We build floor-care machines in small series and sell them through dealers, who lease and service them for offices and hotels. Their customers want a robot vacuum for carpets that a cleaner teaches by hand, and that then works alone.

1. 4,000 a year.
2. The cleaner teaches a route by pushing the machine along it once, with hands 800 to 1,000 mm above the floor. The machine then repeats the route alone.
3. It sweeps at least 500 m² an hour on straight runs, and never moves faster than 0.6 m/s among people.
4. It runs three hours on a charge and recharges in place within eight hours.
5. It holds at least 3.5 litres of dust, and its exhaust air is HEPA-filtered.
6. While it works alone it is at most 550 mm long, 520 mm wide and 750 mm high. Ready to run it weighs at most 40 kg.
7. It turns round in a 700 mm gap between desks.
8. It climbs ramps of 1 in 12 and crosses floor edges of 10 mm.
9. Parked with the power off, it stays put, also on such a ramp.
10. It stops before stairs, and when its front or a front flank touches something.
11. A red emergency stop cuts power to every motor, even if any one part of its circuit sticks; the screen stays on. The button fits the 22.3 mm panel hole of IEC 60947-5-1, because dealers stock that pattern.
12. Two people can lift it into a van by hand.
13. Cleaners change the dust container, filters and battery, and clear a jam, without tools. Dealers replace motors and electronics with hand tools.
14. We are a sheet-metal and assembly shop. Our presses fold sheet up to 3 mm, and final assembly is by hand at benches.

# The design

**What the numbers ask for**

1. **Sweeping rate.** At 0.5 m/s, a 356 mm roller covers 0.5 × 0.356 × 3,600 = 641 m² an hour. That leaves room for overlap and stays under the speed limit.
2. **Ramp.** At 40 kg, a slope of 1 in 12 takes 33 N, carpet drag (10 % assumed) 39 N and the roller 12 N. That is 84 N, or 42 N × 0.063 m = 2.6 N m at each wheel. I choose 24 V, 40 W geared motors rated at 3 N m, 6 peak. Their 25:1 gears can be pushed backward, which teaching needs.
3. **Lifting.** I expect 36 kg, so each of two grips carries 177 N.

**Turning between desks**

4. **Two driven wheels near the middle, three casters.** The farthest corners, on the brake pedals, are 301 mm from the turning centre, so the machine turns in about 605 mm. With the axle 150 mm further back, the nose alone would need over 750 mm.
5. **Sprung wheels.** With five points on the floor, a rigid axle would lose grip in hollows. Each wheel sits on a die-cast arm that lets it drop 13 mm and rise 8. The spring (2.75 N/mm, squeezed 44 mm) presses with 121 N.
6. **A low arm pivot, 43 mm above the floor.** Driving pull lifts the wheel by 42 × 43/94 = 19 N; a pivot at axle height would cost 28 N. At friction 0.5, the remaining 102 N gives 51 N of grip against the 42 N needed.
7. **Wheel bearings.** Two 6001 bearings stand 34 mm apart in the arm's nose, which reaches into the wheel. The tyre's centre is only 6 mm outside the middle of the outer bearing.

**Getting dust into a bag**

8. **A suction bag, not just a sweeper bin.** A tray in the room behind the roller holds little more than 0.2 litres, so it only takes coarse debris. A 36 mm hose takes the dust to a 4-litre paper bag above the fan. Air then passes a motor filter, a 250 W fan and two HEPA cartridges at the rear.
9. **A floating brush head.** It hangs on a steel yoke and can rise 6 degrees. At its lower stop the bristles end level with the tyres' undersides, in the carpet's pile; one degree lower, they would reach 2 mm below a hard floor. Its skids slope up at 30 degrees in front, to lift it over edges. A 50 W motor turns the roller at 1,200 rpm through a 14:42 toothed belt.
10. **A fluted bag box.** Flutes stiffen its long walls against suction and keep air paths open beside the bag. A relief valve opens at 7 kPa, so a blocked hose does not starve the fan of cooling air.

**A folded frame under moulded skins**

11. **Sheet metal carries the loads.** A moulded structural base would need a large tool and metal seats for every pivot; 3 mm sheet suits our presses and takes threads and pressed-in nuts directly. Chassis, side frames, deck and upper frame stack upward, and the skins carry no main load.
12. **The battery goes high, over the deck.** Low down, the wheel motors leave 98 mm between them and the pack is 156 mm wide. The price is 4.5 kg about 400 mm above the floor.

**A handle that disappears**

13. **The legs tilt, slide and fold.** Drawn out 300 mm and tilted to 30 degrees, they put the grip 905 mm high and 300 mm behind the body. Without tilt it would stand 1,006 mm high and only about 40 mm behind, over the cleaner's feet.
14. **Handle strength.** A level push of 100 N bends each 22 × 1.5 mm inner tube with 50 N × 451 mm; over 464 mm³ that is 49 MPa. Each tilt-locking plunger takes 100 × 785/(2 × 45) = 870 N, or 73 MPa on the 1.5 mm tube wall.

**Lifting by the lid**

15. **Grips on top, tied to the frame.** Wheels and handle legs fill the flanks. Grips on the lid alone would simply open it, so an S355 strap joins them to two hooks, held under the upper frame by a sprung bolt. The strap's tab sees 177 N × 22 mm / 30 mm³ = 130 MPa. A tapping screw in the grip's foot would hang on plastic threads, so an M4 screw runs into an 8 mm steel dowel across the foot. If one grip takes 60 % of the weight and a jerk doubles it, that is 353 × 0.6 × 2 = 424 N. The tab then sees 311 MPa, below the 355 MPa of S355, and the plastic under the dowel's ends 424/(2 × 8 × 2) = 13 MPa, against about 50 MPa for PC-ABS.

**Stopping**

16. **Bumper.** Its bar slides 8 mm in V-shaped windows, so a flank blow also moves it backward. At rest it holds two switches pressed; a broken wire therefore reads as a hit.
17. **Stairs.** Two sensors look at the floor 127 mm ahead of the front caster, and two guard the rear. Stopping in 100 mm from 0.5 m/s takes 1.25 m/s², or 50 N at 40 kg.
18. **Emergency stop.** Each button contact opens its own relay, and both relays are in series with all motors. Computer and screen are fed ahead of them.
19. **Parking.** A foot pedal on each side presses a shoe into its tyre and passes centre, so it stays on. One locked tyre would grip with about 60 N against the ramp's 33 N, but the machine could swing round it.

**Power and cables**

20. The 25.2 V, 24 Ah pack holds 605 Wh. The battery leads are AWG12 for 21 A, with a 25 A fuse. All cables run inside, most of them tied to the frame, with slack at the arms, brush head and lid. Lidar, cameras, computer, screen, switches, fan and casters are bought.

**Making**

- Frame and brackets: laser-cut and folded in 2 or 3 mm sheet. Steel is galvanised or powder coated; the upper frame, battery cradle and brush hanger are aluminium.
- Skins: moulded ABS and PC-ABS, with draft along the mould's opening.
- Air path: mainly moulded PP, with foam seals cut on steel-rule dies.
- Wheels, knuckles and bow: glass-filled nylon for stiffness. Sliding bushes and the brush sole: acetal.
- Swing arms: die-cast aluminium, alike above and below, so one die serves both sides.
- Axles, spacers and grip dowels: turned. Pivot pins: cold headed. Handle tubes: sawn and drilled.

**Assembly and service**

1. Fit nuts, lidar and plungers to the chassis, then wheel bays, side frames, caster tray and nose.
2. Hang the brush head and wheel modules; add brakes, bumper bar and power board.
3. Build fan, tub and computer onto the deck, and screw it down.
4. Add battery cradle, rear cover, filter housings, upper frame, handle tubes and side covers.
5. Fit rear panel, bag box, hose, front shell and lid.
6. Finish with handle, filters, bumper, roller, battery and door.

The power board lifts out through a window in the deck once the battery cradle is off. The roller drops out after four thumb screws.

**Check against the brief**

1. Volume: the processes suit 4,000 a year; bench time to be tested.
2. Teaching: grip height met, 905 mm; pushing effort and repeating the route alone to be tested.
3. Sweeping: met, 641 m² an hour at 0.5 m/s. Keeping below 0.6 m/s, also downhill, is up to the controller and to be tested. About 50 mm along each side stays unswept. The brush doesn't follow hollows; pick-up there is to be tested.
4. Running time: 605/190 = 3.2 h at an average 190 W, which needs the fan well below full power most of the time; to be tested. With a tenth less usable charge it is only 2.9 h, so the fan's setting or a larger pack has to be worked out. With every motor at its limit it is 1.4 h. Charging: 24 Ah at 5 A is 4.8 h plus the final taper; met.
5. Dust: met, 4.0 litres. HEPA cartridges fitted; leakage to be tested.
6. Size and mass: met, 474 × 455 × 653 mm and 36 kg.
7. Turning: met, about 605 mm.
8. Ramp: met for torque. Grip, 51 N against 42 N at an assumed friction of 0.5, is to be tested, above all in a 13 mm hollow, where it falls to about 30 N a wheel. That is too little for the ramp: a softer spring with more preload has to keep about 109 N there, not 85. Edges of 10 mm: to be tested, especially the 40 mm front caster, which needs a push of 1.7 times its load. From rest the driven tyres need a friction of 0.64, above the 0.5 assumed, so grippier tyres or larger wheels are needed.
9. Parking: to be tested. Each locked tyre grips with about 60 N, so both hold 120 N against 33 N. The cleaner has to press both pedals; with one alone the machine could still swing. After an emergency stop on a hard ramp, nothing holds it until then. Both points stay open until each wheel has a brake that closes without power.
10. Stairs: to be tested. Touch: missed. The bumper ends 209 mm above the floor; higher edges are left to the lidar and camera. Before release, front and flanks above the bumper need touch sensing that stops the machine too. Still to be worked out is whether the front shell floats on switches or carries pressure-sensitive strips, and how either gets past the lidar's slot, the door and the lid. The bumper's 8 mm is also too short for a soft stop from full speed, so the controller slows the machine to 0.1 m/s before anything that lidar or camera sees. What both miss is hit harder, so the bumper must get a longer travel or a soft face.
11. Emergency stop: met by the circuit and the 22.3 mm hole; to be proved with each relay held shut.
12. Lifting: to be tested. By the sums, the strap and the grips' feet are strong enough for a jerk and an uneven lift too, 424 N on one grip.
13. Service: met without tools for bag, filters, battery and roller. Opening the lid first needs the door off and the handle unfolded and tilted back, which I accept for a lid that can lift the machine. A jam inside the hose and dealer repairs: to be tested.
14. Folding limit: met, 3 mm at most.

The model does not yet include the changes needed before release: the touch sensing above the bumper, a softer bumper, the new wheel springs, better grip on edges and the power-off brakes.

design.py (build123d, millimetres) builds the pieces and their assembly, and ends with product, the parts list, where each made piece names the folder of its shop programs. Its other words: bodies: what moves as one, the first standing still; joins: how the copies of a body hold; joints: a tree, each at 0 in the pose drawn; stops: copies that meet at the end of a range; loops: pins that close a linkage; couples: gears, screws, belts and cables; rolls: how it runs on the floor; springs: their two ends; order: each copy with the way it comes from, and how far; show: about six seconds of the product at work; along: threaded on before the wire is fixed; bends: pressed aside as the other moves; yearly: how many are made in a year; spec: the ratings, loads, sizes and flows of such a product; drives: what moves each axis; tools: tool points with their payload; harnesses: wires and cables with their ends, holds and runs, cut to length. Part 1 of 5:

FILE: design.py
"""Commercial robot vacuum for carpets, taught by hand. x is its right, y forward, z up."""

import functools
import math

from build123d import *


X, Y, Z = Axis.X, Axis.Y, Axis.Z
UP, DOWN, FORE, AFT = (0, 0, 1), (0, 0, -1), (0, 1, 0), (0, -1, 0)
CUT, KEEP, APART = Mode.SUBTRACT, Mode.INTERSECT, Mode.PRIVATE
SIDES = (1, -1)


def sin(degrees):
    return math.sin(math.radians(degrees))


def cos(degrees):
    return math.cos(math.radians(degrees))


def tan(degrees):
    return math.tan(math.radians(degrees))


def polar(r, degrees, centre=(0, 0)):
    return centre[0] + r * cos(degrees), centre[1] + r * sin(degrees)


def both(points):
    """Points of the right side, followed by their mirror images."""
    return [*points, *((-p[0], *p[1:]) for p in points[::-1] if p[0])]


def sided(side, points):
    return [(side * p[0], *p[1:]) for p in points]


def rect(u0, u1, v0, v1, r=0):
    return [(u0, v0, r), (u1, v0, r), (u1, v1, r), (u0, v1, r)]


def about(centre, w, h, r=0):
    return rect(centre[0] - w / 2, centre[0] + w / 2, centre[1] - h / 2, centre[1] + h / 2, r)


def grid(centre, w, h):
    return [p[:2] for p in about(centre, w, h)]


def spot(at, way=UP, across=None):
    """A place whose z points along way."""
    return Plane(origin=at, z_dir=way, x_dir=across).location


MID = (0, 0)
PLATE, THIN = 3, 2  # sheet metal, bent with an inside radius of one thickness
WALL, LIGHT_WALL, SEAM = 3, 2.5, 0.5
CLEAR = {2: 2.4, 3: 3.4, 4: 4.5, 5: 5.5, 6: 6.6, 8: 8.4}
CLINCH = {3: (4.2, 6.3, 1.5), 4: (5.4, 7.9, 2), 5: (6.4, 8.7, 2), 6: (8.7, 11, 4)}  # self-clinching nuts: shank, body, height
NUT_HOLE = {d: sizes[0] for d, sizes in CLINCH.items()}
BOSS, PILOT, TAPPING_CLEAR = 7.5, 2.8, 4  # for 3.5 tapping screws
END_TAP = (12, 16)  # depths of an M6 thread and its core hole in the end of a bar

# Skins. A row is: height, half width at y = 0, y of the tip, crown radius, corner radius.
SHELL_Z, SHELL_TOP, ROOF_Z, CREASE_Z, SKIRT_Z = 272, 504, 495, 205, 60
SHELL_ROWS = [(SHELL_Z, 208, 238, 650, 75), (330, 207, 225, 650, 76), (400, 205.6, 201, 660, 78), (460, 204.4, 172, 680, 79), (SHELL_TOP, 203.5, 147, 700, 80)]
PANEL_ROW = (177, -198, 450, 50)
BASE_ROWS = [(SKIRT_Z, 222, -213, 1400, 72), (CREASE_Z, 220.5, -211, 1400, 71), (SHELL_Z, 173, -199, 450, 50)]
BUMPER_ROWS = [(18, 229.5, 252, 800, 85), (199, 227.5, 250, 798, 83), (203, 224.5, 247, 795, 80), (209, 206.5, 229, 777, 62)]
SLOT_ROW = (199, 219, 770, 58)
DOOR_ROWS = [(z, 215, y, 650, 75) for z, y in ((273, 243), (330, 230.5), (400, 208), (460, 184), (545, 148))]
FRONT_TAPER, REAR_TAPER = 1.5, 3
STEP_Y, BASE_SEAM_X, BUMPER_SEAM_X, ARCH_R = -79, 183, 188, 72
LEG_SLOT = (174.5, 206, -161, -80.5)
DOOR = Plane((0, 197, 403), (-1, 0, 0), (0, cos(18), sin(18)))
DOOR_HALF, DISH_AT, KNOB_TOP, DOOR_MAGNETS, MAGNET_GAP_AT = (114, 129), (0, 31), 10.4, both([(45, 92)]), -12.2
VENT_AT, VENT_YAW, VENT_D, VENT_BORE, VENT_CATCH_Z, VENT_TURNS = (104, -186, 360), 17, 108, 102, -16.5, (0, 180)
FILTER, FILTER_FACE = (96, 15), -9.5
POWER_BUTTON_Z, POWER_DISH, PANEL_SEAM_Z = 362, (39, 2), 473
FLAP, FLAP_AXIS, FLAP_HINGES_Z = (44, 149, 97, 200), (49, -208), (118, 186)
FLAP_HINGE_SCREWS, FLAP_SCREWS = [(FLAP_AXIS[0] - 14, z + s * 5) for z in FLAP_HINGES_Z for s in SIDES], [(FLAP_AXIS[0] + 17, z) for z in FLAP_HINGES_Z]
CHARGE_AT = (100, 150)
SLOT_FLOOR_Z, SLOT_PLUGS, LIDAR_AT = 205, both([(139, 187)]), (0, 166)

# Frame
CHASSIS_Z, CHASSIS_HALF, CHEEK_X, TRAY_Z, TRAY_REAR_Y, NOSE_Y, NOSE_Z = 175, 174, 128, 68, -195, 194, 54
DECK_Z, WEB_X, FRAME_X, FRAME_TOP = 266, 141, 149, 492
CHASSIS_TOP, DECK_TOP = CHASSIS_Z + PLATE, DECK_Z + PLATE
TRAY_SCREWS = [(-165, 90), (-122, 90)]
FOOT_SCREWS, CHEEK_SCREWS = [(157, -122), (157, -85)], [(158.5, -12), (158.5, 43.5)]
DECK_SCREWS, FRAME_SCREWS = [(167, -58), (167, 52)], [(166, -30), (166, 22)]
NOSE_SCREWS, HANGER_SCREWS = both([(75, 209)]), both([(24, -21)])
REAR_COVER_SCREWS, SIDE_COVER_SCREWS, SKIRT_HOOK = both([(88, -175.5), (159, -100)]), [(192, -55), (192, 0)], (203, -38)
POST_Y, POST_SCREWS, PANEL_SCREWS = -177.5, both([(33, -159)]), [(0, 316), (0, 455)]
ROOF_SCREWS, CRADLE_SCREWS = both([(110, -132), (60, -8)]), both([(66, -8), (66, 107.5)])
WIRE_HOLES, WIRE_HOLE_D, CHEEK_TIE = both([(110, -18)]), 26, (-18, 140, 1)
CHASSIS_TIES, DECK_TIES = [*both([(105, -92, 1)]), (-75, 72, 1), *both([(80, 140, 0)])], both([(108, 125, 1)])
DECK_WINDOW = (-131, 75, 2, 102)  # the power board lifts out through it
FRAME_TIES, LID_TIE, POST_TIE = [(-12, 350, 1), (-80, 440, 0), (30, 350, 1), (-45, 380, 0), (60, 440, 1)], (-40, 2, 1), (-10, 425, 0)
BOARD_AT, BOARD_SIZE, BOARD_Z, BOARD_T = (-28, 52), (200, 96), CHASSIS_Z + 10, 1.6
FAN_SOCKET_AT, FAN_SOCKET_PEG = (19.5, -40.6), (1.74, -4.24)  # Molex Mega-Fit
BOARD_HOLES = [(x, y) for x in (-95, 0, 95) for y in (-43, 43)]
BOARD_POSTS = [(BOARD_AT[0] + x, BOARD_AT[1] + y) for x, y in BOARD_HOLES]
COMPUTER_AT, COMPUTER_HOLES, LIDAR_HOLES = (0, 160), grid(MID, 140, 70), grid(MID, 30, 30)

# Drive wheels and casters
AXLE_Y, WHEEL_R, WHEEL_X, WHEEL_W, RIM_R = 26, 63, 196, 36, 55
# The arm rises from a low pivot, so that the wheel's pull takes little of its load; the wheel drops 13 and rises 8.
ARM_X, ARM_WEB, ARM_LENGTH, ARM_STOP, ARM_RISE, ARM_SWING = 151, 4, 96, 141, 12, (-8, 5)
ARM_PIVOT = polar(ARM_LENGTH, 180 + ARM_RISE, (AXLE_Y, WHEEL_R))
ARM_PINS = [ARM_PIVOT, polar(ARM_STOP, ARM_RISE + sum(ARM_SWING) / 2, ARM_PIVOT)]
PIN_D, PIN_HOLE, SLEEVE_D, SPRING_SEAT = 8, 8.25, 13, 34
WHEEL_BEARINGS, HUB_FACES, AXLE_FLAT = (1, 35), (43, 55), 4  # from the arm's web outward
MOTOR_HOLES = grid(MID, 47.14, 47.14)  # NEMA 23 hole pattern
REAR_CASTERS, FRONT_CASTER = both([(93, -137)]), (0, 209)
REAR_CASTER_SIZE = (25, 18, 25, TRAY_Z)  # wheel radius, trail, half width, height
FRONT_CASTER_SIZE = (20, 9, 11, NOSE_Z)
REAR_CLIFF, CLIFF_HOLES, CLIFF_PORT = (125, 74), both([(14, 19)]), (0, 16)
RANGER_AT, RANGER_YAW, RANGER_TILT, RANGER_EYE, RANGER_HOLES, RANGER_FEET = (148, 175), 35, 30, 26, both([(10, 0)]), both([(8, -11)])

# Brush head
BRUSH_Y, BRUSH_R, BRUSH_W, HOOD_Z, HOOD_TOP = 134, 32, 356, 9, 78
BRUSH_SLIDE = 13  # with the sole plate off, the roller slides this far to the right, leaves its driving hexagon and drops out
HOOD_ENDS = (-BRUSH_W / 2 - 4, BRUSH_W / 2 + 4 + BRUSH_SLIDE)
BRUSH_BEARINGS = (HOOD_ENDS[1] + 0.2, HOOD_ENDS[0] - 7, HOOD_ENDS[0] - 14)  # the first alone locates the roller
RAMP, RAMP_Y, SKID_X = 30, BRUSH_Y + 24, BRUSH_W / 2 + 3.2  # sole and skids rise at this angle, so that a floor's edge lifts the head
YOKE_HALF, YOKE_PINS, HEAD_DROOP, HEAD_LIFT = 40, [(14, 64), (42, 64)], 0, 6
YOKE_SCREWS, BRACKET_SCREWS = grid((0, BRUSH_Y), 140, 32), grid((-160, BRUSH_Y), 26, 32)
SOLE_SCREWS = [(x, BRUSH_Y + s * 18) for x in (HOOD_ENDS[0] - 8, HOOD_ENDS[1] + 3) for s in SIDES]
BELT_PITCH, PULLEY_TEETH, BELT_CENTRES, BELT_X, BRUSH_MOTOR_X = 3, (14, 42), 75.3, BRUSH_BEARINGS[2] - 6.5, -192  # HTD 237-3M
BRUSH_MOTOR = (BRUSH_Y, BRUSH_R + BELT_CENTRES)
BRUSH_MOTOR_HOLES = grid(MID, 31, 31)  # NEMA 17 flange
GUARD_SCREWS = [(BRUSH_Y + s * 30.5, BRUSH_MOTOR[1]) for s in SIDES]
BIN_HALF, BIN_Y, BIN_TOP = 116, (62, 96), 46

# Bumper slide
BAR_Z, BUMPER_TRAVEL, BUMPER_SWAY = CHASSIS_TOP + 1.5, 8, 4
BUFFERS, BUFFER = both([(125, 77)]), (25, 40)
REAR_GUIDES, FRONT_GUIDES, GUIDE_SHOULDER = both([(152, 88)]), both([(50, 213)]), 6
BUMPER_SCREWS = both([(92, 233), (163, 218), (201, 187), (212, 97)])
BUMPER_SPRINGS, SPRING_SPAN = both([(107, 195)]), (131, 162)
STRIP_SCREWS = both([(60, 114)])

# Air path and battery
HOSE_X, HOSE_Y, HOSE_D, SPIGOT_D, INLET_Z = 105, 62, 40, 36, 455
FAN_AT, FAN_TOP, FAN_EARS = (0, -70), 260.5, [polar(62, a) for a in (30, 150, 270)]
FAN_MOUNTS = [(FAN_AT[0] + x, FAN_AT[1] + y) for x, y in FAN_EARS]
TUB = both([(68, -173, 20), (127, -155, 8), (127, -112, 20), (64, -10, 20)])
TUB_SCREWS = both([(35, -179.5), (133.5, -135), (101, -57.5), (0, -3.5)])
BOX, BOX_Z, BOX_RIM = about(FAN_AT, 268, 106, 5), DECK_TOP + 5.5, 501.6
BOX_FRONT_Y, BOX_FLOOR, FLUTE_DEPTH, FLUTE_PITCH = BOX[2][1], BOX_Z + LIGHT_WALL, 7, 40
MOTOR_FILTER, MOTOR_FILTER_Z, GRID_Z, GRID_POSTS = (150, 60, 5), BOX_FLOOR + 6, BOX_FLOOR + 15, grid(FAN_AT, 190, 50)
RELIEF_D = 20
SPOUT, SPOUT_SCREWS = (0, -38), both([(20, -57)])
BATTERY, BATTERY_AT = (156, 148, 136), (0, 10, 328)
BATTERY_SOCKET_Z, BATTERY_SOCKET_HOLES = 352, both([(25, 0)])

# Handle. Lengths run along a leg from its pivot.
LEG_X, LEG_PIVOT, LEG_LEAN, LEG_TILT, LEG_TRAVEL = 190, (-70.5, 120), 12, 18, 300
OUTER_D, INNER_D, TUBE_WALL, ROD_D = 28, 22, 1.5, 10
OUTER_SPAN, INNER_SPAN, COLLAR_SPAN, KNUCKLE_AT = (-18, 385), (15, 421), (315, 409), 450
TUBE_PIN, TUBE_PIN_AT, BUSH_STUDS, BUSH_STUD_D = (4, 28), 398, (28, 62), 6
LATCH_PIVOT, LATCH_BOLT_AT, LATCH_SPRING, LATCH_SWING = (20.3, 366), 379, 353, 13
LATCH_BOLT_D, LATCH_BOLT_SPAN = 6, (8.4, 23)
LATCH_HOLES, LATCH_HOLE_D, LATCH_GUIDE_D = (LATCH_BOLT_AT - LEG_TRAVEL, LATCH_BOLT_AT), 6.5, 6.2
KNUCKLE_R, KNUCKLE_HALF, LOCK_TEETH, LOCK_TRAVEL, LOCK_LEG_R = 24, 14, 10, 5.2, 7.6
BOW_RISE, BOW_FOLD, BOW_REACH, BOW_SECTION = 30, 72, 156, (22, 30)
KNUCKLE = polar(KNUCKLE_AT, 90 + LEG_LEAN, LEG_PIVOT)
BOW = Plane((0, *KNUCKLE), (1, 0, 0), (0, -sin(BOW_RISE), cos(BOW_RISE)))
BOW_REBATE, BOW_MAGNET_Z = -17.5, -11
BOW_REED = BOW.location * spot((0, BOW_REACH, BOW_REBATE - LIGHT_WALL), DOWN, (1, 0, 0))  # tells that the handle is stowed
LEG_WASHER = LEG_X - OUTER_D / 2 - CHASSIS_HALF
ROD_HALF = LEG_X + OUTER_D / 2 + LEG_WASHER + 0.2
# Tilted and drawn out, each leg is locked by a plunger that drops through its wall; pushed home, its bush drives the plunger out again.
PLUNGER_D, PLUNGER_PIN_D, PLUNGER_REACH, PLUNGER_STROKE = 16, 8, 45, 6.55
PLUNGER_AT = polar(PLUNGER_REACH, 90 + LEG_LEAN + LEG_TILT, LEG_PIVOT)

# Parking brake: the shoe presses into the tyre and stops 5 degrees past centre.
PEDAL_PIVOT, PEDAL_SWING, PEDAL_Z, LEVER_X, LEVER_FRONT_Y = (-92, 90), 22, 56, CHASSIS_HALF + 1.2, -51
TREAD_SCREWS, SHOE_SCREWS = [(198, -138), (198, -172)], [(195, -58), (206, -58)]

# Lid and head
LID_HINGE, LID_SWING, LID_FLOOR, HEAD_TOP, HEAD_SEAM_Y, HEAD_REAR_Y = (-201, 511), 85, 510, 646, 37, -11
HINGE_SCREWS, LEAF_SCREWS, SPINE_SCREWS = grid((0, -153), 34, 20), grid((0, -155), 12, 24), [(0, -2), (0, 18)]
STAY_X, STAY_EYE, STAY_PIN, STAY_SHOULDER = FRAME_X + PLATE, (-78, 497.5), (-75, 466), 4
LUG_SCREWS, LID_PLUGS, LID_BROW = both([(165, -86)]), both([(93, 99)]), 12
# The grips lift the robot: a steel strap under the lid joins their ends to two hooks, which a sprung bolt holds under the upper frame
HOOK_X, HOOK_Y, BOLT_Z, BOLT_THROW, BOLT_GUIDES = 132.5, (22, 30, 46), FRAME_TOP - 2 * PLATE - 0.1, 7.5, [(0, 20), (0, 95)]
BOLT_SPRING_AT, BOLT_SPRING_SPAN, HOOK_SLOTS = (28, 474.5), (121, 146), [sided(s, about((HOOK_X, 35), 6, 30, 1)) for s in SIDES]
CONSOLE = both([(0, -193.5, 430), (153, -156.5, 32), (153, -98, 40), (138, -46, 20), (92, -4, 20), (82.7, 60, 0)])
CONSOLE_DRAFT, CONSOLE_POSTS, POST_TOP = 1.2, both([(122, -136)]), 520
FASCIA = Plane((0, -164, 560), (1, 0, 0), (0, -sin(28), cos(28)))
SCREEN_AT, SCREEN, START_AT, LAMPS = (0, 80), (155, 88), (0, 7), both([(51, 22)])
FACE = Plane((0, 130.5, 593), (-1, 0, 0), (0, cos(12), -sin(12)))
CAMERA, CAMERA_HOLES, COVER_SCREWS = (25, 90, 25), [(0, 5), (0, -40)], both([(24, -15)])
CAMERA_PORT, CODE_CAMERA = (0, -27), (58, 570)
CODE_CAMERA_SCREWS = [(CODE_CAMERA[0], CODE_CAMERA[1] + s * 14) for s in SIDES]
STOP_AT, WELL_R, WELL_Z, WELL_SCREWS = (0, 55), 42, 618, both([(22, 82)])
PANEL_HOLE = 22.3  # IEC 60947-5-1
GRIP_X, GRIP_DROP, GRIP_BEND, GRIP_TILT, GRIP_SECTION, GRIP_PILOT = (70, 176), 129, 62, 18, (20, 32, 4), (2.3, 15)
GRIP_DOWEL = (8, 30, 11)  # diameter, length, height above the grip's foot
GRIP = Plane((0, 57, 639.5), (1, 0, 0), (0, -cos(GRIP_TILT), sin(GRIP_TILT)))
GRIP_BRACKET_SCREWS, CAMERA_BRACKET_SCREWS = grid((0, 56), 100, 30), both([(18, 99)])
CLIP_X, CLIP_W = 65, 26
HEAD_BOARD_AT, HEAD_BOARD_SIZE, HEAD_BOARD_HOLES = (55, -50), (70, 44), grid(MID, 61, 35)
HEAD_BOARD_POSTS = [(HEAD_BOARD_AT[0] + x, HEAD_BOARD_AT[1] + y) for x, y in HEAD_BOARD_HOLES]
LOOM_HOLE, REED_AT = about((-62, -156), 56, 24, 10), (0, 110)
ROOF_HOLE, ROOF_SPRUE = (-129, 70), (0, 60)

# Microswitches: one under each wheel's motor, which meets it in the last 4 of its drop, and one at each end of the bumper.
# The bumper's bar holds these two pressed and lets them go as it starts to move, so that no blow reaches them and a broken wire reads as a hit
SWITCH_HOLES, SWITCH_TIP, SWITCH_W, DROP_SWITCH_AT, DROP_SWITCH_TURN = both([(4.75, 2.5)]), (16, 22), 6.4, (-18, 37), -55
SWITCH_STROKE, BAR_EDGE = 4, (152, 107)
SWITCHES = [*(spot((x, *DROP_SWITCH_AT), (1, 0, 0), (0, *polar(1, DROP_SWITCH_TURN))) for x in (CHEEK_X - SWITCH_W, -CHEEK_X)),
            *(spot((s * (BAR_EDGE[0] - SWITCH_TIP[0]), BAR_EDGE[1] + SWITCH_TIP[1] - SWITCH_STROKE, z), (0, 0, -s), (s, 0, 0)) for s, z in zip(SIDES, (CHASSIS_TOP + SWITCH_W, CHASSIS_TOP)))]
SWITCH_FACES = [place * side for place, side in zip(SWITCHES, (Rot(0, 180, 0), Pos(0, 0, SWITCH_W)) * 2)]

VENTS = [spot((s * VENT_AT[0], *VENT_AT[1:]), (s * sin(VENT_YAW), -cos(VENT_YAW), 0), (cos(VENT_YAW), s * sin(VENT_YAW), 0)) for s in SIDES]
POWER_BUTTON = spot((0, PANEL_ROW[1] + POWER_DISH[1], POWER_BUTTON_Z), AFT)
ARMS = [spot((s * ARM_X, AXLE_Y, WHEEL_R), (s, 0, 0), (0, *polar(1, ARM_RISE))) for s in SIDES]
LEGS = [Pos(s * LEG_X, *LEG_PIVOT) * Rot(LEG_LEAN, 0, 0) * Rot(0, 0, 90 - 90 * s) for s in SIDES]
LOCKS = [spot((s * LEG_X, *KNUCKLE), (s, 0, 0), BOW.y_dir) * Rot(0, 0, s * BOW_FOLD / 2) for s in SIDES]
CLIFFS = [spot((s * REAR_CLIFF[0], TRAY_REAR_Y, REAR_CLIFF[1]), AFT, (1, 0, 0)) for s in SIDES]
RANGER_BRACKETS = [Pos(s * RANGER_AT[0], RANGER_AT[1], DECK_TOP + THIN / 2) * Rot(0, 0, -s * RANGER_YAW) for s in SIDES]
RANGER_SEAT = Rot(RANGER_TILT, 0, 0) * Pos(0, RANGER_EYE, THIN / 2)
RANGERS = [place * RANGER_SEAT for place in RANGER_BRACKETS]


# ---------------------------------------------------------------- sketches and features

def point(place, *local):
    return tuple((place * Pos(*local)).position)


def level(on, at):
    """A sketch plane. Across X it has the coordinates (y, z), across Y (x, z), across Z (x, y)."""
    if isinstance(on, Plane):
        return on.offset(at)
    return Plane.YZ.offset(at) if on is X else Plane.XZ.offset(-at) if on is Y else Plane.XY.offset(at)


def corners_of(points):
    """For each corner of a polygon, counter-clockwise: its place, its radius, the ways in and out, half its turn, and the way inward."""
    places = [Vector(*p[:2]) for p in points]
    if sum(a.cross(b).Z for a, b in zip(places, places[1:] + places[:1])) < 0:
        points, places = points[::-1], places[::-1]
    for k, corner in enumerate(places):
        a, b = (corner - places[k - 1]).normalized(), (places[(k + 1) % len(places)] - corner).normalized()
        yield corner, sum(points[k][2:]), a, b, math.atan2(a.cross(b).Z, a.dot(b)) / 2, Vector(-(a + b).Y, (a + b).X).normalized()


def set_in(points, inset):
    """The corners of a polygon that runs inside this one."""
    return [(*tuple(corner + inward * inset / math.cos(half))[:2], r and max(r - inset * math.copysign(1, half), 0.3)) for corner, r, _, _, half, inward in corners_of(points)]


def sketch(points, inset=0):
    """A polygon of corners (u, v) or (u, v, radius), set in by inset."""
    turns = []
    for corner, r, a, b, half, inward in corners_of(set_in(points, inset)):
        r = math.copysign(r, half)
        turns.append([corner - a * r * math.tan(half), corner + inward * r * (1 / math.cos(half) - 1), corner + b * r * math.tan(half)] if r else [corner])
    edges = []
    for here, following in zip(turns, turns[1:] + turns[:1]):
        if len(here) == 3:
            edges.append(Edge.make_three_point_arc(*here))
        if (following[0] - here[-1]).length > 1e-6:
            edges.append(Edge.make_line(here[-1], following[0]))
    return Face(Wire(edges))


def disc(d, centre=MID):
    return Pos(*centre) * Face(Wire.make_circle(d / 2))


def pad(on, points, start, end, draft=0, inset=0, mode=Mode.ADD):
    """Extrudes a polygon from start to end; it narrows on the way by the draft."""
    first, last = level(on, start), level(on, end)
    if draft:
        return loft([first * sketch(points, inset), last * sketch(points, inset + abs(end - start) * tan(draft))], ruled=True, mode=mode)
    return extrude(first * sketch(points, inset), abs(end - start), dir=last.origin - first.origin, mode=mode)


def pegs(on, d, centres, start, end, draft=0, mode=Mode.ADD):
    """A pattern of round bosses from start to end."""
    first, length = level(on, start), abs(end - start)
    way = level(on, end).origin - first.origin
    planes = [Plane(first.from_local_coords(tuple(c[:2])), z_dir=way) for c in centres]
    if draft:
        cones = [Solid.make_cone(d / 2, d / 2 - length * tan(draft), length, p) for p in planes]
        return Part() + cones if mode is APART else add(cones, mode=mode)
    return extrude([p * disc(d) for p in planes], length, dir=way, mode=mode)


def holes(on, d, centres, start, end, draft=0):
    pegs(on, d, centres, start, end, draft, CUT)


def pilots(on, centres, start, end, d=PILOT):
    """Cored holes for tapping screws."""
    holes(on, d + 0.1, centres, start, end, 0.55)


def turned(profile, place=Pos(), mode=Mode.ADD):
    """Revolves a profile of corners (radius, height) about the z of place."""
    return revolve(place * (Plane.XZ * sketch(profile)), Z.located(place), mode=mode)


def folded(on, line, start, end, t=PLATE):
    """Extrudes the section of a bent sheet, given by the corners of its middle line."""
    p = [Vector(*q) for q in line]
    ways = [(b - a).normalized() for a, b in zip(p, p[1:])]
    faces = {1: [], -1: []}
    for corner, a, b in zip(p, ways[:1] + ways, ways + ways[-1:]):
        mitre, turn = Vector(-(a + b).Y, (a + b).X) / (1 + a.dot(b)), a.cross(b).Z
        for side, face in faces.items():
            q = corner + mitre * side * t / 2
            face.append((q.X, q.Y, 0 if abs(turn) < 1e-9 else t if turn * side > 0 else 2 * t))
    pad(on, faces[1] + faces[-1][::-1], start, end)


def slot(a, b, w):
    """The corners of a slot with round ends about a and b."""
    way = math.degrees(math.atan2(b[1] - a[1], b[0] - a[0]))
    return [(*polar(w / math.sqrt(2), way + turn, end), w / 2) for end, turn in ((b, -45), (b, 45), (a, 135), (a, 225))]


def arc_slot(on, centre, r, angles, w, start, end):
    with BuildSketch(level(on, start), mode=APART) as outline:
        with BuildLine(mode=APART):
            arc = CenterArc(centre, r, angles[0], angles[1] - angles[0])
        SlotArc(arc, w)
    extrude(outline.sketch, abs(end - start), dir=level(on, end).origin - level(on, start).origin, mode=CUT)


def nose(z, half, tip, crown, corner, back, taper, inset=0):
    """The edges of a skin's outline: from y = back along one side, round the crowned end and along the other."""
    way, centre_y = math.copysign(1, tip), abs(tip) - crown
    half, crown, corner = half - inset, crown - inset, corner - inset
    meet = taper + math.degrees(math.acos((half * cos(taper) - corner - centre_y * sin(taper)) / (crown - corner)))
    centre = polar(crown - corner, meet, (0, centre_y))
    right = [(half - way * back * tan(taper), way * back), *(polar(corner, a, centre) for a in (taper, (taper + meet) / 2, meet)), (0, centre_y + crown)]
    p = [Vector(x, way * y, z) for x, y in both(right)]
    return [Edge.make_line(*p[:2]), *(Edge.make_three_point_arc(*p[k:k + 3]) for k in (1, 3, 5)), Edge.make_line(*p[7:])]


def skin(rows, back, taper, inset=0, smooth=False, mode=Mode.ADD):
    """Lofts a body through rows."""
    outlines = [nose(*row, back, taper, inset) for row in rows]
    return loft([Face(Wire([*e, Edge.make_line(e[-1] @ 1, e[0] @ 0)])) for e in outlines], ruled=not smooth, mode=mode)


def upright(row, *heights):
    return [(z, *row) for z in heights]


def step_y(z):
    """The body is narrower behind this line, which runs beside the handle's legs."""
    return STEP_Y - (z - SHELL_Z) * tan(LEG_LEAN)


def before_step(offset=0):
    return [(step_y(150) + offset, 150), (300, 150), (300, 550), (step_y(550) + offset, 550)]


def rim(rows, mode=Mode.ADD, brow=0):
    """Lofts the outline of the body's top through rows (height, inset); its front is set back by brow."""
    faces, (_, half, tip, *radii) = [], SHELL_ROWS[-1]
    for z, inset in rows:
        back = step_y(SHELL_TOP) + inset
        front, rear = nose(z, half, tip - brow, *radii, back, FRONT_TAPER, inset), nose(z, *PANEL_ROW, back, REAR_TAPER, inset)
        faces.append(Face(Wire([*front, Edge.make_line(front[-1] @ 1, rear[-1] @ 1), *rear[::-1], Edge.make_line(rear[0] @ 0, front[0] @ 0)])))
    return loft(faces, ruled=True, mode=mode)


def above(plane, at=0, mode=CUT):
    return pad(plane, about(MID, 900, 900), at, at + 400, mode=mode)


def tie_bridges(on, ties, start, end):
    """Two slots at each place (u, v, way), for a cable tie round a bundle that runs along u (way 0) or v (1)."""
    for u, v, way in ties:
        for s in SIDES:
            pad(on, about((u + s * 5.5 * way, v + s * 5.5 * (1 - way)), *((4, 7) if way else (7, 4)), 1), start, end, mode=CUT)


def switch_holes(*numbers):
    return [point(SWITCHES[k], *h, 0) for k in numbers for h in SWITCH_HOLES]


# ---------------------------------------------------------------- white body

def shell_room(wall, mode=CUT):
    """The room inside the front shell; the leaning front takes more inset for the same wall."""
    rows = [(z, half, tip - wall * 0.03 * k, crown, corner) for k, (z, half, tip, crown, corner) in enumerate(SHELL_ROWS)]
    with BuildPart(mode=APART) as room:
        skin([(SHELL_Z - 1, *rows[0][1:]), *rows[1:]], -300, FRONT_TAPER, wall, smooth=True)
        above(Z, ROOF_Z + WALL - wall)
    return room.part


def band_zones():
    return [rect(85, 230, -72, 170), rect(26, 164, -210, -150)]


def battery_opening(mode=CUT):
    """A finger reaches the lid's bolt through the notch in its top."""
    half, low, top = BATTERY[0] / 2 + 5, BATTERY_AT[2] - 4, BATTERY_AT[2] + BATTERY[2] + 4
    return pad(Y, both([(half, low, 10), (half, top, 10), (14, top, 3), (14, top + 19, 8)]), 130, 300, mode=mode)


def make_front_shell(drilled=True):
    roof = ROOF_Z + WALL
    with BuildPart() as part:
        skin(SHELL_ROWS, -140, FRONT_TAPER, smooth=True)
        pad(X, before_step(), -250, 250, mode=KEEP)
        add(shell_room(WALL), mode=CUT)
        skin(upright(SHELL_ROWS[-1][1:], roof, 510), -150, FRONT_TAPER, 2, mode=CUT)
        for side in SIDES:
            pad(Z, sided(side, band_zones()[0]), roof, 510, draft=-1, mode=CUT)
        skin(upright(PANEL_ROW, ROOF_Z, roof), -120, REAR_TAPER)
        battery_opening()
        pegs(Z, 9.5, HINGE_SCREWS, ROOF_Z, FRAME_TOP, 1)
        pad(Z, about((0, -183), 46, 2), ROOF_Z, FRAME_TOP, draft=1)  # carries the hinge's heel
        pegs(Z, 18, [ROOF_SPRUE], roof, SHELL_TOP, 15)
        holes(Z, 13, [ROOF_SPRUE], ROOF_Z, SHELL_TOP - WALL, 15)
        pad(Z, BOX, ROOF_Z - 1, roof + 1, inset=-1.5, mode=CUT)
        pad(Z, LOOM_HOLE, ROOF_Z - 1, roof + 1, mode=CUT)
        holes(Z, 16, [ROOF_HOLE], ROOF_Z - 1, roof + 1)
        for side in SIDES:
            pad(Z, sided(side, rect(143, 176, -112, -58, 4)), ROOF_Z - 1, roof + 1, mode=CUT)  # for the stays
        for outline in HOOK_SLOTS:
            pad(Z, outline, ROOF_Z - 1, roof + 1, inset=-1, mode=CUT)
        holes(Z, CLEAR[4], ROOF_SCREWS + HINGE_SCREWS, FRAME_TOP, roof + 1)
        if drilled:
            holes(DOOR, 10.1, DOOR_MAGNETS, -10, -20)
    return part.part


def make_rear_panel():
    top = ROOF_Z - 0.2
    with BuildPart() as part:
        skin(upright(PANEL_ROW, SHELL_Z, top), -60, REAR_TAPER)
        with BuildPart():  # the wings that close the step
            pad(Y, both([(209.8, SHELL_Z), (206.7, top)]), -140, -60)
            pad(X, before_step(-WALL), -250, 250, mode=KEEP)
        pad(X, before_step(-0.2), -250, 250, mode=CUT)
        skin(upright(PANEL_ROW, SHELL_Z - 1, top + 1), -50, REAR_TAPER, WALL, mode=CUT)
        pegs(Y, BOSS, PANEL_SCREWS, POST_Y, PANEL_ROW[1] + 2, -0.6)
        pilots(Y, PANEL_SCREWS, POST_Y, PANEL_ROW[1] + 2.2)
        holes(Y, VENT_D + 2, both([(VENT_AT[0] - 1.5, VENT_AT[2])]), -205, -150)
        for grow, floor, mode in ((1, -WALL, Mode.ADD), (0, 0, CUT)):  # the power button's dish
            turned([(0, floor), (14.5 + grow, floor, 2), (POWER_DISH[0] / 2 + grow + 1, floor + POWER_DISH[1]), (0, floor + POWER_DISH[1] + 0.5)], POWER_BUTTON, mode)
        with BuildPart(mode=CUT):  # the seam under its top band is a groove
            pad(Y, about((0, PANEL_SEAM_Z), 400, 1), -210, step_y(PANEL_SEAM_Z) - 2 * WALL)
            skin(upright(PANEL_ROW, SHELL_Z, top), -50, REAR_TAPER, 0.8, mode=CUT)
        holes(Y, 19.2, [(0, POWER_BUTTON_Z)], -205, -190)
    return part.part


def door_dome(wall):
    """The solid under the door's face, with its dish and the oval knob in it."""
    with BuildPart(mode=APART) as dome:
        add(DOOR.to_local_coords(skin(DOOR_ROWS, 20, FRONT_TAPER, wall * 1.06, smooth=True, mode=APART)))
        turned([(0, -3 - wall), (30 + wall / 3, -3 - wall, 14 + wall), (56 + wall / 3, 16 - wall), (56 + wall / 3, 30), (0, 30)], Pos(*DISH_AT), CUT)
        loft([Pos(*DISH_AT, z) * Face(Wire([Edge.make_ellipse(a - wall, a + 6 - wall)])) for z, a in ((-8, 21), (KNOB_TOP - 2 - wall, 18.5), (KNOB_TOP - wall, 16))], ruled=True)
    return dome.part


def door_oval(inset, mode):
    return loft([Pos(0, 0, z) * Face(Wire([Edge.make_ellipse(*(a - inset - z * tan(3) for a in DOOR_HALF))])) for z in (-30, 30)], ruled=True, mode=mode)


def behind_door(gap):
    """The shell and the lid, grown by the gap that the door keeps from them; the dish dips into the battery's opening."""
    shell = skin(SHELL_ROWS, 0, FRONT_TAPER, -gap, smooth=True, mode=APART)
    lid = skin(upright(SHELL_ROWS[-1][1:], 480, 560), 0, FRONT_TAPER, -gap - 1.2, mode=APART)
    return [DOOR.to_local_coords(shell) - pegs(Z, 90, [DISH_AT], -12, 12, mode=APART), DOOR.to_local_coords(lid)]


def make_door():
    with BuildPart() as part:
        add(door_dome(0))
        door_oval(0, KEEP)
        for body in behind_door(0.3):
            add(body, mode=CUT)
        with BuildPart(mode=CUT):
            add(door_dome(LIGHT_WALL))
            door_oval(LIGHT_WALL, KEEP)
            holes(Z, 14, DOOR_MAGNETS, MAGNET_GAP_AT + 1, 8, -1)
            pegs(Z, 10.1, DOOR_MAGNETS, MAGNET_GAP_AT, MAGNET_GAP_AT + 5)
            pegs(Z, 8.5, DOOR_MAGNETS, MAGNET_GAP_AT + 5, -2.5, 1)
        with BuildPart():  # ribs that centre it in the battery's opening
            for side in SIDES:
                pad(Z, about((side * (BATTERY[0] / 2 + 3.7), -35), 1.6, 50), -11, 12, draft=-0.6)
            add(door_dome(1), mode=KEEP)
    return part.part


def vent_windows(mode=CUT):
    return pad(X, rect(-7.2, 7.2, VENT_CATCH_Z, VENT_CATCH_Z + 4.2), -60, 60, mode=mode)  # the housing's barbs catch here


def make_vent_cap():
    r, bore, thirds = VENT_D / 2, VENT_BORE / 2, (60, 180, 300)
    perforation = [(x, s * y) for y, row in ((5.5, (19, 29.5, 40)), (16.5, (24, 36.5)), (27, (31,))) for x in row for s in SIDES]

    def scoops(floor, grow, top, mode):
        for turn in thirds:
            faces = []
            for z, g in ((floor, grow), (top, grow + 0.8)):
                tips = [(33.5, s * (34 + 1.3 * g), z) for s in SIDES]
                faces.append(Rot(0, 0, turn) * Face(Wire([Edge.make_three_point_arc(tips[0], (13 - g, 0, z), tips[1]), Edge.make_three_point_arc(tips[1], (47.5 + g, 0, z), tips[0])])))
            loft(faces, ruled=True, mode=mode)

    with BuildPart() as part:
        turned([(0, 1), (r - 0.4, 1, 3), (r, -20), (bore + 0.15, -20), (bore - 0.05, -1.5), (0, -1.5)])
        scoops(-5.5, 2, -1, Mode.ADD)
        turned([(48.5, -1), (bore + 1, -1), (bore + 1, -5.5), (48.7, -5.5)])
        scoops(-3.5, 0, 1.5, CUT)
        for offset, root in ((0, -5), (60, -1)):  # pegs hold the filter 4 off the perforation, so that its whole face breathes
            pegs(Z, 2.8, [polar(46.5, turn + offset) for turn in thirds], root, FILTER_FACE, 1)
        holes(Z, 7, [point(Rot(0, 0, turn), *p, 0) for turn in thirds for p in perforation], -3, -6)
        vent_windows()
    return part.part


def light_band(zone):
    with BuildPart() as part:
        rim([(-3, 0), (3, 0)])
        rim([(-4, 5), (4, 5)], CUT)
        pad(Z, band_zones()[zone], -4, 4, inset=SEAM, mode=KEEP)
    return part.part


def make_side_band():
    return light_band(0)


def make_rear_band():
    return light_band(1)


# ---------------------------------------------------------------- dark base

def base_body(wall):
    """The rear base, less a wall; the sloping shoulder takes more inset."""
    (z0, *low), crease, (z2, half, *high) = BASE_ROWS
    with BuildPart(mode=APART) as body:
        skin([(z0 - bool(wall), *low), crease, (z2, half - wall / 4, *high)], 120, 0, wall)
        if wall:
            above(Z, SHELL_Z - wall)
    return body.part


def side_body(wall):
    """The same with the block before the step, which is as wide as the white shell."""
    with BuildPart(mode=APART) as body:
        add(base_body(wall))
        loft([Pos(0, 0, z) * sketch(rect(100, x, y, 110), wall) for z, x, y in ((CREASE_Z, BASE_ROWS[1][1], STEP_Y), (SHELL_Z, 210, STEP_Y + 1))], ruled=True)  # its rear face stands upright
        if wall:
            above(Z, SHELL_Z - wall)
    return body.part


def pedal_notch(mode=CUT):
    return [pad(Z, sided(side, rect(159, 260, -250, -107)), 20, 82, draft=0.6, mode=mode) for side in SIDES]


def cliff_notches(mode=CUT):
    return [pad(Z, about((side * REAR_CLIFF[0], -210), 49, 50), 20, REAR_CLIFF[1] + 14.5, draft=0.6, mode=mode) for side in SIDES]


def between_seams(x, gap=0, mode=KEEP):
    """What lies between two upright seams, which lean in by the draft."""
    return pad(Y, both([(x + gap + 1.4, 0), (x + gap - 1.9, 300)]), -300, 300, mode=mode)


def flap_window(mode=CUT):
    return pad(Y, rect(*FLAP, 4), -300, -190, inset=-SEAM, mode=mode)


def leg_slot(side, mode=CUT):
    x0, x1, y0, y1 = LEG_SLOT
    return pad(Z, sided(side, [(x0, y0, 8), (x1, y0, 12), (x1, y1, 8), (x0, y1)]), 200, 300, draft=-0.6, inset=0.6, mode=mode)


def cover_front_edge(mode=CUT):
    return pad(X, [(10, 300), (35, CREASE_Z), (46, 120), (130, 120), (130, 300)], -260, 260, mode=mode)


def wheel_arch(mode=CUT):
    return pad(X, [(AXLE_Y + s * w, z, r) for s, w, z, r in ((-1, ARCH_R + 1, -10, 0), (1, ARCH_R + 1, -10, 0), (1, ARCH_R - 1, WHEEL_R + ARCH_R, ARCH_R - 1), (-1, ARCH_R - 1, WHEEL_R + ARCH_R, ARCH_R - 1))], -260, 260, mode=mode)


def make_rear_cover():
    with BuildPart() as part:
        add(base_body(0))
        add(base_body(WALL), mode=CUT)
        between_seams(BASE_SEAM_X)
        pad(X, rect(LEG_SLOT[3] - 1, 200, 0, 300), -250, 250, mode=CUT)
        skin(upright(BASE_ROWS[-1][1:], 260, 280), 0, 0, 21, mode=CUT)
        holes(Z, CLEAR[3] + 0.2, REAR_COVER_SCREWS, DECK_Z, 280)
        holes(Z, 9, both(TUB_SCREWS[:1]), DECK_Z, 280)
        for side in SIDES:
            leg_slot(side)
        flap_window()
        cliff_notches()
        pedal_notch()
    return part.part


def side_cover(side):
    x, y = SKIRT_HOOK
    with BuildPart() as part:
        add(side_body(0))
        with BuildPart(mode=CUT):
            add(side_body(WALL))
            with BuildPart(mode=CUT):  # a rib whose finger drops into the side frame
                pad(Z, rect(x - 4, 230, y - 0.7, y + 0.7), CHASSIS_TOP - 2, SHELL_Z, draft=-0.52)
                pad(Y, rect(x + 4, 240, 170, CHASSIS_TOP + PLATE + 0.5), y - 5, y + 5, mode=CUT)
        with BuildPart(mode=CUT):
            between_seams(BASE_SEAM_X, SEAM, Mode.ADD)
            pad(Z, rect(-260, 0, -260, 260), 0, 290)
        leg_slot(1)
        cover_front_edge()
        wheel_arch()
        pad(X, rect(AXLE_Y + 30, 140, 0, 130), 0, 260, mode=CUT)
        holes(Z, CLEAR[3] + 0.2, SIDE_COVER_SCREWS, DECK_Z, 280)
        pedal_notch()
        if side < 0:
            mirror(about=Plane.YZ, mode=Mode.REPLACE)
    return part.part


def make_right_cover():
    return side_cover(1)


def make_left_cover():
    return side_cover(-1)


def make_flap():
    with BuildPart() as part:
        add(base_body(0))
        add(base_body(WALL), mode=CUT)
        pad(Y, rect(FLAP[0] + 0.8, *FLAP[1:], 4), -230, -190, inset=SEAM, mode=KEEP)
        for z in FLAP_HINGES_Z:
            pad(Y, rect(40, FLAP_AXIS[0] + 7, z - 11, z + 11, 1), -230, -190, mode=CUT)
        pad(Y, about((141, 149), 5, 18, 2), -230, -190, mode=CUT)
        pegs(Y, 5.5, FLAP_SCREWS, -201.5, -208.5, -1)
        pilots(Y, FLAP_SCREWS, -201.5, -207.5, 1.65)
    return part.part


def bumper_room(wall):
    rows = [(z - wall * drop, half - wall * f, tip - wall * f, crown - wall * f, corner - wall * f) for (z, half, tip, crown, corner), drop, f in zip(BUMPER_ROWS, (1, 0.35, 0.85, 0.95), (1, 1, 0.6, 0.3))]
    return skin(rows, 0, FRONT_TAPER, mode=APART)


def bumper_rear_edge(mode=CUT):
    return pad(X, [(0, -10), (70.5, -10), (40.5, 236), (0, 236)], -260, 260, mode=mode)


def make_bumper():
    with BuildPart() as part:
        skin(BUMPER_ROWS, 20, FRONT_TAPER)
        with BuildPart(mode=CUT):
            add(bumper_room(WALL))
            holes(Z, BOSS, BUMPER_SCREWS, BAR_Z + PLATE, 210, -0.6)
        with BuildPart(mode=CUT):  # the seams at its corners are grooves
            for side in SIDES:
                pad(Y, [(side * BUMPER_SEAM_X + x, z) for x, z in both([(0.5, 0), (0.9, 220)])], 150, 260)
            add(bumper_room(1), mode=CUT)
        skin(upright(BUMPER_ROWS[-1][1:], 190, 220), 0, FRONT_TAPER, 0.5, mode=CUT)
        pilots(Z, BUMPER_SCREWS, BAR_Z + PLATE, 203)
        wheel_arch()
        bumper_rear_edge()
    return part.part


SLOT_WALL = both([(204, -20), (204, 24, 10), (188, 62, 20), (125, 102, 40), (60, 126, 40)])


def make_slot_deck():
    """The floor and the V-shaped back of the lidar's slot."""
    floor = SLOT_FLOOR_Z + WALL
    half, tip, crown, corner = SLOT_ROW
    with BuildPart() as part:
        skin([(SLOT_FLOOR_Z, *SLOT_ROW), (floor + 5, half - 0.1, tip - 0.1, crown, corner)], 42, FRONT_TAPER)
        skin([(floor, half - 0.3, tip - 0.3, crown, corner), (floor + 6, *SLOT_ROW)], 0, FRONT_TAPER, 2.4, mode=CUT)
        turned([(0, floor - 1), (49, floor - 1), (44, floor + 9, 3), (0, floor + 9)], Pos(*LIDAR_AT))
        turned([(0, 200), (47.5, 200), (46, floor - 2), (42, floor + 6), (32, floor + 6), (32, 230), (0, 230)], Pos(*LIDAR_AT), CUT)
        pad(Z, SLOT_WALL, SLOT_FLOOR_Z, DECK_Z - 0.2, draft=0.6)
        pad(Z, SLOT_WALL, SLOT_FLOOR_Z - 1, DECK_Z, draft=-0.6, inset=3.4, mode=CUT)
        pad(X, [(-40, 190), (30, 190), (32, 280), (-40, 280)], -250, 250, mode=CUT)
        for centre in SLOT_PLUGS:
            turned([(0, CHASSIS_TOP), (8, CHASSIS_TOP), (8.5, floor - 4.5), (16, floor - 4.5), (16.2, floor - 1), (0, floor - 1)], Pos(*centre))
            turned([(0, 170), (1.8, 170), (1.8, CHASSIS_TOP + WALL), (5.6, CHASSIS_TOP + WALL), (6, floor - 10), (6, floor - 2), (14.2, floor - 2), (14.2, floor + 1), (0, floor + 1)], Pos(*centre), CUT)
    return part.part


def make_screw_plug():
    with BuildPart() as part:
        turned([(0, 2.3), (13.8, 2.3, 1), (14, 0), (6.3, 0), (6.25, -4.5), (5.5, -6), (4.2, -6), (4, 0), (0, 0)])
    return part.part


TREAD = [(162, -215, 5), (196, -204, 30), (223.5, -166.5, 30), (223.5, -119, 5), (183, -119, 3), (183, -184, 3), (162, -188, 3)]
TREAD_TOP = [(163, -203, 4), (190, -193.5, 25), (211.5, -162.5, 25), (212.5, -120, 4), (184, -120, 3), (184, -184.8, 3), (163, -189, 3)]


def tread_body(wall, mode=Mode.ADD):
    rows = ((PEDAL_Z - bool(wall), TREAD, 0), (68 - wall / 2, TREAD, 0.4), (79 - wall, TREAD_TOP, 0))
    return loft([Pos(0, 0, z) * sketch(outline, inset + wall) for z, outline, inset in rows], ruled=True, mode=mode)


def make_pedal():
    studs = [(169, -207), (177.5, -204), (186, -201), (194, -196), (199.5, -189), (205, -181.5), (210.5, -174), (215.5, -165.5), *((217.8, y) for y in range(-156, -125, 10))]
    with BuildPart() as part:
        tread_body(0)
        pegs(Z, 6, studs, 69, 76.5, 8)
        tread_body(LIGHT_WALL, CUT)
        pegs(Z, BOSS, TREAD_SCREWS, PEDAL_Z, 77, -0.6)
        pilots(Z, TREAD_SCREWS, PEDAL_Z, 76.5)
    return part.part


def mirrored(piece):
    with BuildPart() as part:
        add(piece)
        mirror(about=Plane.YZ, mode=Mode.REPLACE)
    return part.part


def make_left_pedal():
    return mirrored(make_pedal())


SHOE, SHOE_NOSE_Z = rect(186, 215, -66, -40.4, 2), 60  # alike on both sides of its middle, so that it serves both pedals


def make_brake_shoe():
    with BuildPart() as part:
        pad(Z, SHOE, PEDAL_Z, 72, draft=1)
        pad(Z, SHOE, PEDAL_Z, 69.5, draft=1, inset=LIGHT_WALL, mode=CUT)
        for x in (190.5, 200.5, 210.5):  # ribs behind the nose; their heels bear on the lever's front edge
            pad(Z, rect(x - 1, x + 1, LEVER_FRONT_Y, -42), PEDAL_Z - PLATE, 70, draft=-0.6, inset=0.03)
        shoe_relief()
        pegs(Z, BOSS, SHOE_SCREWS, PEDAL_Z, 70, -0.6)
        pilots(Z, SHOE_SCREWS, PEDAL_Z, 70)
    return part.part


def shoe_relief(mode=CUT):
    """The shoe is cut away under its nose."""
    return pad(X, [(-48.5, 20), (-48.5, PEDAL_Z - PLATE), (-43.5, SHOE_NOSE_Z), (0, SHOE_NOSE_Z), (0, 20)], 150, 250, mode=mode)


# ---------------------------------------------------------------- lid and head

GRIP_FOOT = Plane(GRIP.from_local_coords((0, -GRIP_DROP, 0)), (1, 0, 0), GRIP.y_dir)
GRIP_FEET = both([(GRIP_X[1], GRIP_FOOT.origin.Y - 0.5)])
GRIP_PADS = [about((x, y + 4), 30, 44, 5) for x, y in GRIP_FEET]


def hinge_notches(mode=CUT):
    return [pad(Z, rect(-24, 24, -230, y), 500, top, draft=1, mode=mode) for y, top in ((-186.5, LID_FLOOR - WALL), (-191, LID_HINGE[1] + 7.6))]


def make_lid():
    under = LID_FLOOR - WALL
    with BuildPart() as part:
        rim([(SHELL_TOP + SEAM, 0), (under, 0.03), (516, 1.5), (523, 4), (526, 8)])
        rim([(LID_FLOOR, 13), (527, 10.8)], CUT, LID_BROW)
        for centre in LID_PLUGS:  # the seams of two blanking plugs are grooves
            turned([(5.5, LID_FLOOR), (5.7, LID_FLOOR - 0.6), (6.3, LID_FLOOR - 0.6), (6.5, LID_FLOOR)], Pos(*centre), CUT)
        with BuildPart():  # seats for the grips
            for outline in GRIP_PADS:
                pad(Z, outline, LID_FLOOR - 1, 530, draft=1)
            above(GRIP_FOOT)
        with BuildPart(mode=CUT):
            rim([(SHELL_TOP, 3), (515.5, 4.4), (522.5, 7)])
            rim([(under, 10.4), (523, 8.6)], CUT, LID_BROW)
        with BuildPart(mode=CUT):
            for outline in GRIP_PADS:
                pad(Z, outline, under - 1, 530, draft=1, inset=WALL)
            above(GRIP_FOOT, -WALL)
        holes(Z, 5.8, GRIP_FEET, under, 530)
        hinge_notches()
        holes(Z, TAPPING_CLEAR, CONSOLE_POSTS, under, LID_FLOOR)
        pegs(Z, 6, HEAD_BOARD_POSTS, POST_TOP, LID_FLOOR - 1, -1)
        pilots(Z, HEAD_BOARD_POSTS, POST_TOP, LID_FLOOR, 2.3)
        holes(Z, CLEAR[4], GRIP_BRACKET_SCREWS + CAMERA_BRACKET_SCREWS + LEAF_SCREWS + LUG_SCREWS, under, LID_FLOOR)
        pad(Z, LOOM_HOLE, under, LID_FLOOR, mode=CUT)
        holes(Z, CLEAR[3], SPINE_SCREWS, under, LID_FLOOR)
        tie_bridges(Z, [LID_TIE], under, LID_FLOOR)
        with BuildPart():  # ribs
            for side in SIDES:
                pad(Z, sided(side, rect(141.5, 143.5, -145, -5)), under + 0.5, 490, draft=0.6)
            pad(X, [(-142, LID_FLOOR), (-130, 500), (-20, 500), (-8, LID_FLOOR)], -160, 160, mode=KEEP)
    return part.part


PLATEAU = both([(240, -260), (240, -208), (106, -43.5, 22)])


def console_body(wall):
    with BuildPart(mode=APART) as body:
        pad(Z, CONSOLE, LID_FLOOR - bool(wall), HEAD_TOP + bool(wall), CONSOLE_DRAFT, wall)
        with BuildPart(mode=CUT):  # the screen's slope, and the rebate in which the bow lies
            above(BOW, BOW_REBATE - wall, Mode.ADD)
            pad(Z, PLATEAU, 500, 660, 1, wall - 2.2, CUT)
            above(FASCIA, -WALL - wall, Mode.ADD)
            pad(X, [(-300, 480), (HEAD_REAR_Y + wall - 3, 480), (HEAD_REAR_Y + wall + 0.2, 660), (-300, 660)], -200, 200, mode=KEEP)
    return body.part


def make_console():
    with BuildPart() as part:
        add(console_body(0))
        with BuildPart(mode=CUT):
            add(console_body(LIGHT_WALL))
            holes(Z, 13, CONSOLE_POSTS, POST_TOP, 640, -0.7)
        pad(X, [(HEAD_SEAM_Y, 500), (90, 500), (90, 660), (HEAD_SEAM_Y, 660)], -120, 120, mode=CUT)
        holes(Z, 8.6, CONSOLE_POSTS, POST_TOP + WALL, 640, -0.7)  # hollow posts, screwed from under the lid
        pegs(Z, BOSS, CONSOLE_POSTS, LID_FLOOR, POST_TOP, -1)
        pilots(Z, CONSOLE_POSTS, LID_FLOOR, POST_TOP + 1)
        pad(Z, both([(25, -172, 8), (88, -150, 8), (88, -46, 3)]), 530, 640, mode=CUT)
    return part.part

def make_fascia():
    with BuildPart() as part:
        pad(Z, both([(0, -32, 380), (150.5, 9, 32), (150, 75, 30), (105, 134, 22)]), -WALL, 0)
        pad(Z, about(SCREEN_AT, *SCREEN, 1), -WALL, 0, inset=-0.3, mode=CUT)
        holes(Z, PANEL_HOLE, [START_AT], -WALL, 0)
        holes(Z, 6.1, LAMPS, -WALL, 0)
    return part.part


def face_y(z):
    return FACE.origin.Y - (z - FACE.origin.Z) * FACE.z_dir.Z / FACE.z_dir.Y


def tower_body(wall, mode=Mode.ADD):
    rows = ((LID_FLOOR + 0.2 - bool(wall), 91, 79), (HEAD_TOP + bool(wall), 92.5, 66))
    return loft([Pos(0, 0, z) * sketch(both([(rear, -20), (front, face_y(z), 14)]), wall) for z, rear, front in rows], ruled=True, mode=mode)


def behind_camera_cover(mode=CUT):
    return pad(X, [(-40, 440), (HEAD_SEAM_Y + SEAM, 440), (HEAD_SEAM_Y + SEAM, 630.7), (69.4, 624.6, 1), (75.9, 644.4), (75.9, 700), (-40, 700)], -130, 130, mode=mode)


def make_camera_cover(drilled=True):
    with BuildPart() as upright_cover:
        tower_body(0)
        tower_body(LIGHT_WALL, CUT)
        behind_camera_cover()
        if drilled:
            holes(X, 11, [CODE_CAMERA], -100, -60)
    with BuildPart() as part:
        add(FACE.to_local_coords(upright_cover.part))
        pad(Z, about(MID, *CAMERA[:2], CAMERA[0] / 2), -4, 1, inset=-0.3, mode=CUT)
        pegs(Z, BOSS, COVER_SCREWS, -CAMERA[2], -1, -0.6)
        pilots(Z, COVER_SCREWS, -CAMERA[2], -2.2)
    return part.part


TOP_PLATE = both([(96, HEAD_REAR_Y, 1), (89, -2, 20), (83.2, HEAD_SEAM_Y), (66, face_y(HEAD_TOP), 14)])


def make_top_plate():
    top = HEAD_TOP + WALL
    with BuildPart() as part:
        loft([Pos(0, 0, z) * sketch(TOP_PLATE, inset) for z, inset in ((HEAD_TOP, 0), (top - 1, 0.1), (top, 0.7))], ruled=True)
        for side in SIDES:
            pad(Z, sided(side, rect(GRIP_X[0] - 0.3, 100, 42.1, 75.8)), HEAD_TOP, top, mode=CUT)
            pad(Z, about((side * CLIP_X, HEAD_REAR_Y), CLIP_W, 22), HEAD_TOP, top, mode=CUT)
            pad(Z, about((side * 28, HEAD_REAR_Y + 3.8), 36, 2), HEAD_TOP, HEAD_TOP - 4, draft=2)  # locating lips
            pad(Z, sided(side, slot((84, 6), (80.4, 30), 2)), HEAD_TOP, HEAD_TOP - 4, draft=2)
        turned([(0, WELL_Z), (WELL_R + 1, WELL_Z, 3), (WELL_R + 2.5, top - 1), (0, top - 1)], Pos(*STOP_AT))
        turned([(0, WELL_Z + WALL), (WELL_R - 1.5, WELL_Z + WALL, 1), (WELL_R, top + 1), (0, top + 1)], Pos(*STOP_AT), CUT)
        holes(Z, PANEL_HOLE, [STOP_AT], WELL_Z, top)
        holes(Z, CLEAR[4], WELL_SCREWS, WELL_Z, WELL_Z + WALL)
    return part.part


def make_bow_clip():
    """A rubber nose that the bow is pushed past."""
    with BuildPart() as part:
        pad(X, [(11, 0), (11, 3.8, 1), (-10, 3.8, 1), (-10, 1.8), (-7.5, 0), (-2.5, -3), (-2.5, -10), (-0.2, -10), (0, 0)], -CLIP_W / 2, CLIP_W / 2)
    return part.part


GRIP_SEAM = LIGHT_WALL - GRIP_SECTION[0] / 2
GRIP_MOULDS = {side: Plane.XY.rotated((0, 0, -45 * side)) for side in SIDES}  # y halves the bend


def grip_section(wall):
    """Its outer face leans by the grip's tilt, so that the upper run lies flush with the top plate."""
    thick, wide, r = GRIP_SECTION
    seam = GRIP_SEAM - wall - bool(wall)
    return sketch([(seam, wide / 2), (seam, -wide / 2), *((thick / 2 - w * tan(GRIP_TILT), w, r) for w in (0.6 - wide / 2, wide / 2 - 0.4))], wall)


def along_grip(section, mode=Mode.ADD):
    inner, outer = GRIP_X
    with BuildLine(mode=APART) as path:
        FilletPolyline((outer, -GRIP_DROP), (outer, 0), (inner, 0), radius=GRIP_BEND)
    return sweep(Pos(outer, 0) * (level(Y, -GRIP_DROP) * section), path.wire(), mode=mode)


def grip(side, drilled):
    inner, outer = GRIP_X
    with BuildPart() as channel:
        along_grip(grip_section(0))
        along_grip(grip_section(WALL), CUT)
        # a gusset takes the upper end's screw, and a steel dowel across the foot takes the lower one
        loft([level(Y, u) * sketch(rect(inner, inner + length, -w, w)) for u, length, w in ((8.4, 28, 3.05), (-3.6, 15.5, 2.87))], ruled=True)
        if drilled:
            holes(X, GRIP_PILOT[0], [MID], inner, inner + GRIP_PILOT[1])
            holes(Z, GRIP_DOWEL[0] - 0.05, [(outer, GRIP_DOWEL[2] - GRIP_DROP)], -20, 20)
        if side < 0:
            mirror(about=Plane.YZ, mode=Mode.REPLACE)
    with BuildPart() as part:
        add(GRIP_MOULDS[side].to_local_coords(channel.part))
    return part.part


def make_right_grip(drilled=True):
    return grip(1, drilled)


def make_left_grip(drilled=True):
    return grip(-1, drilled)


def make_grip_dowel():
    d, length, _ = GRIP_DOWEL
    with BuildPart() as part:
        pegs(Z, d, [MID], -length / 2, length / 2)
        holes(X, 4, [MID], -d, d)
    return part.part


def make_grip_liner():
    thick, wide, _ = GRIP_SECTION
    section = sketch([(GRIP_SEAM, -wide / 2), (GRIP_SEAM, wide / 2), (-thick / 2, wide / 2 - 0.2, 1.2), (-thick / 2, 0.2 - wide / 2, 1.2)])
    with BuildPart() as part:
        add(GRIP_MOULDS[1].to_local_coords(along_grip(section, APART)))
    return part.part
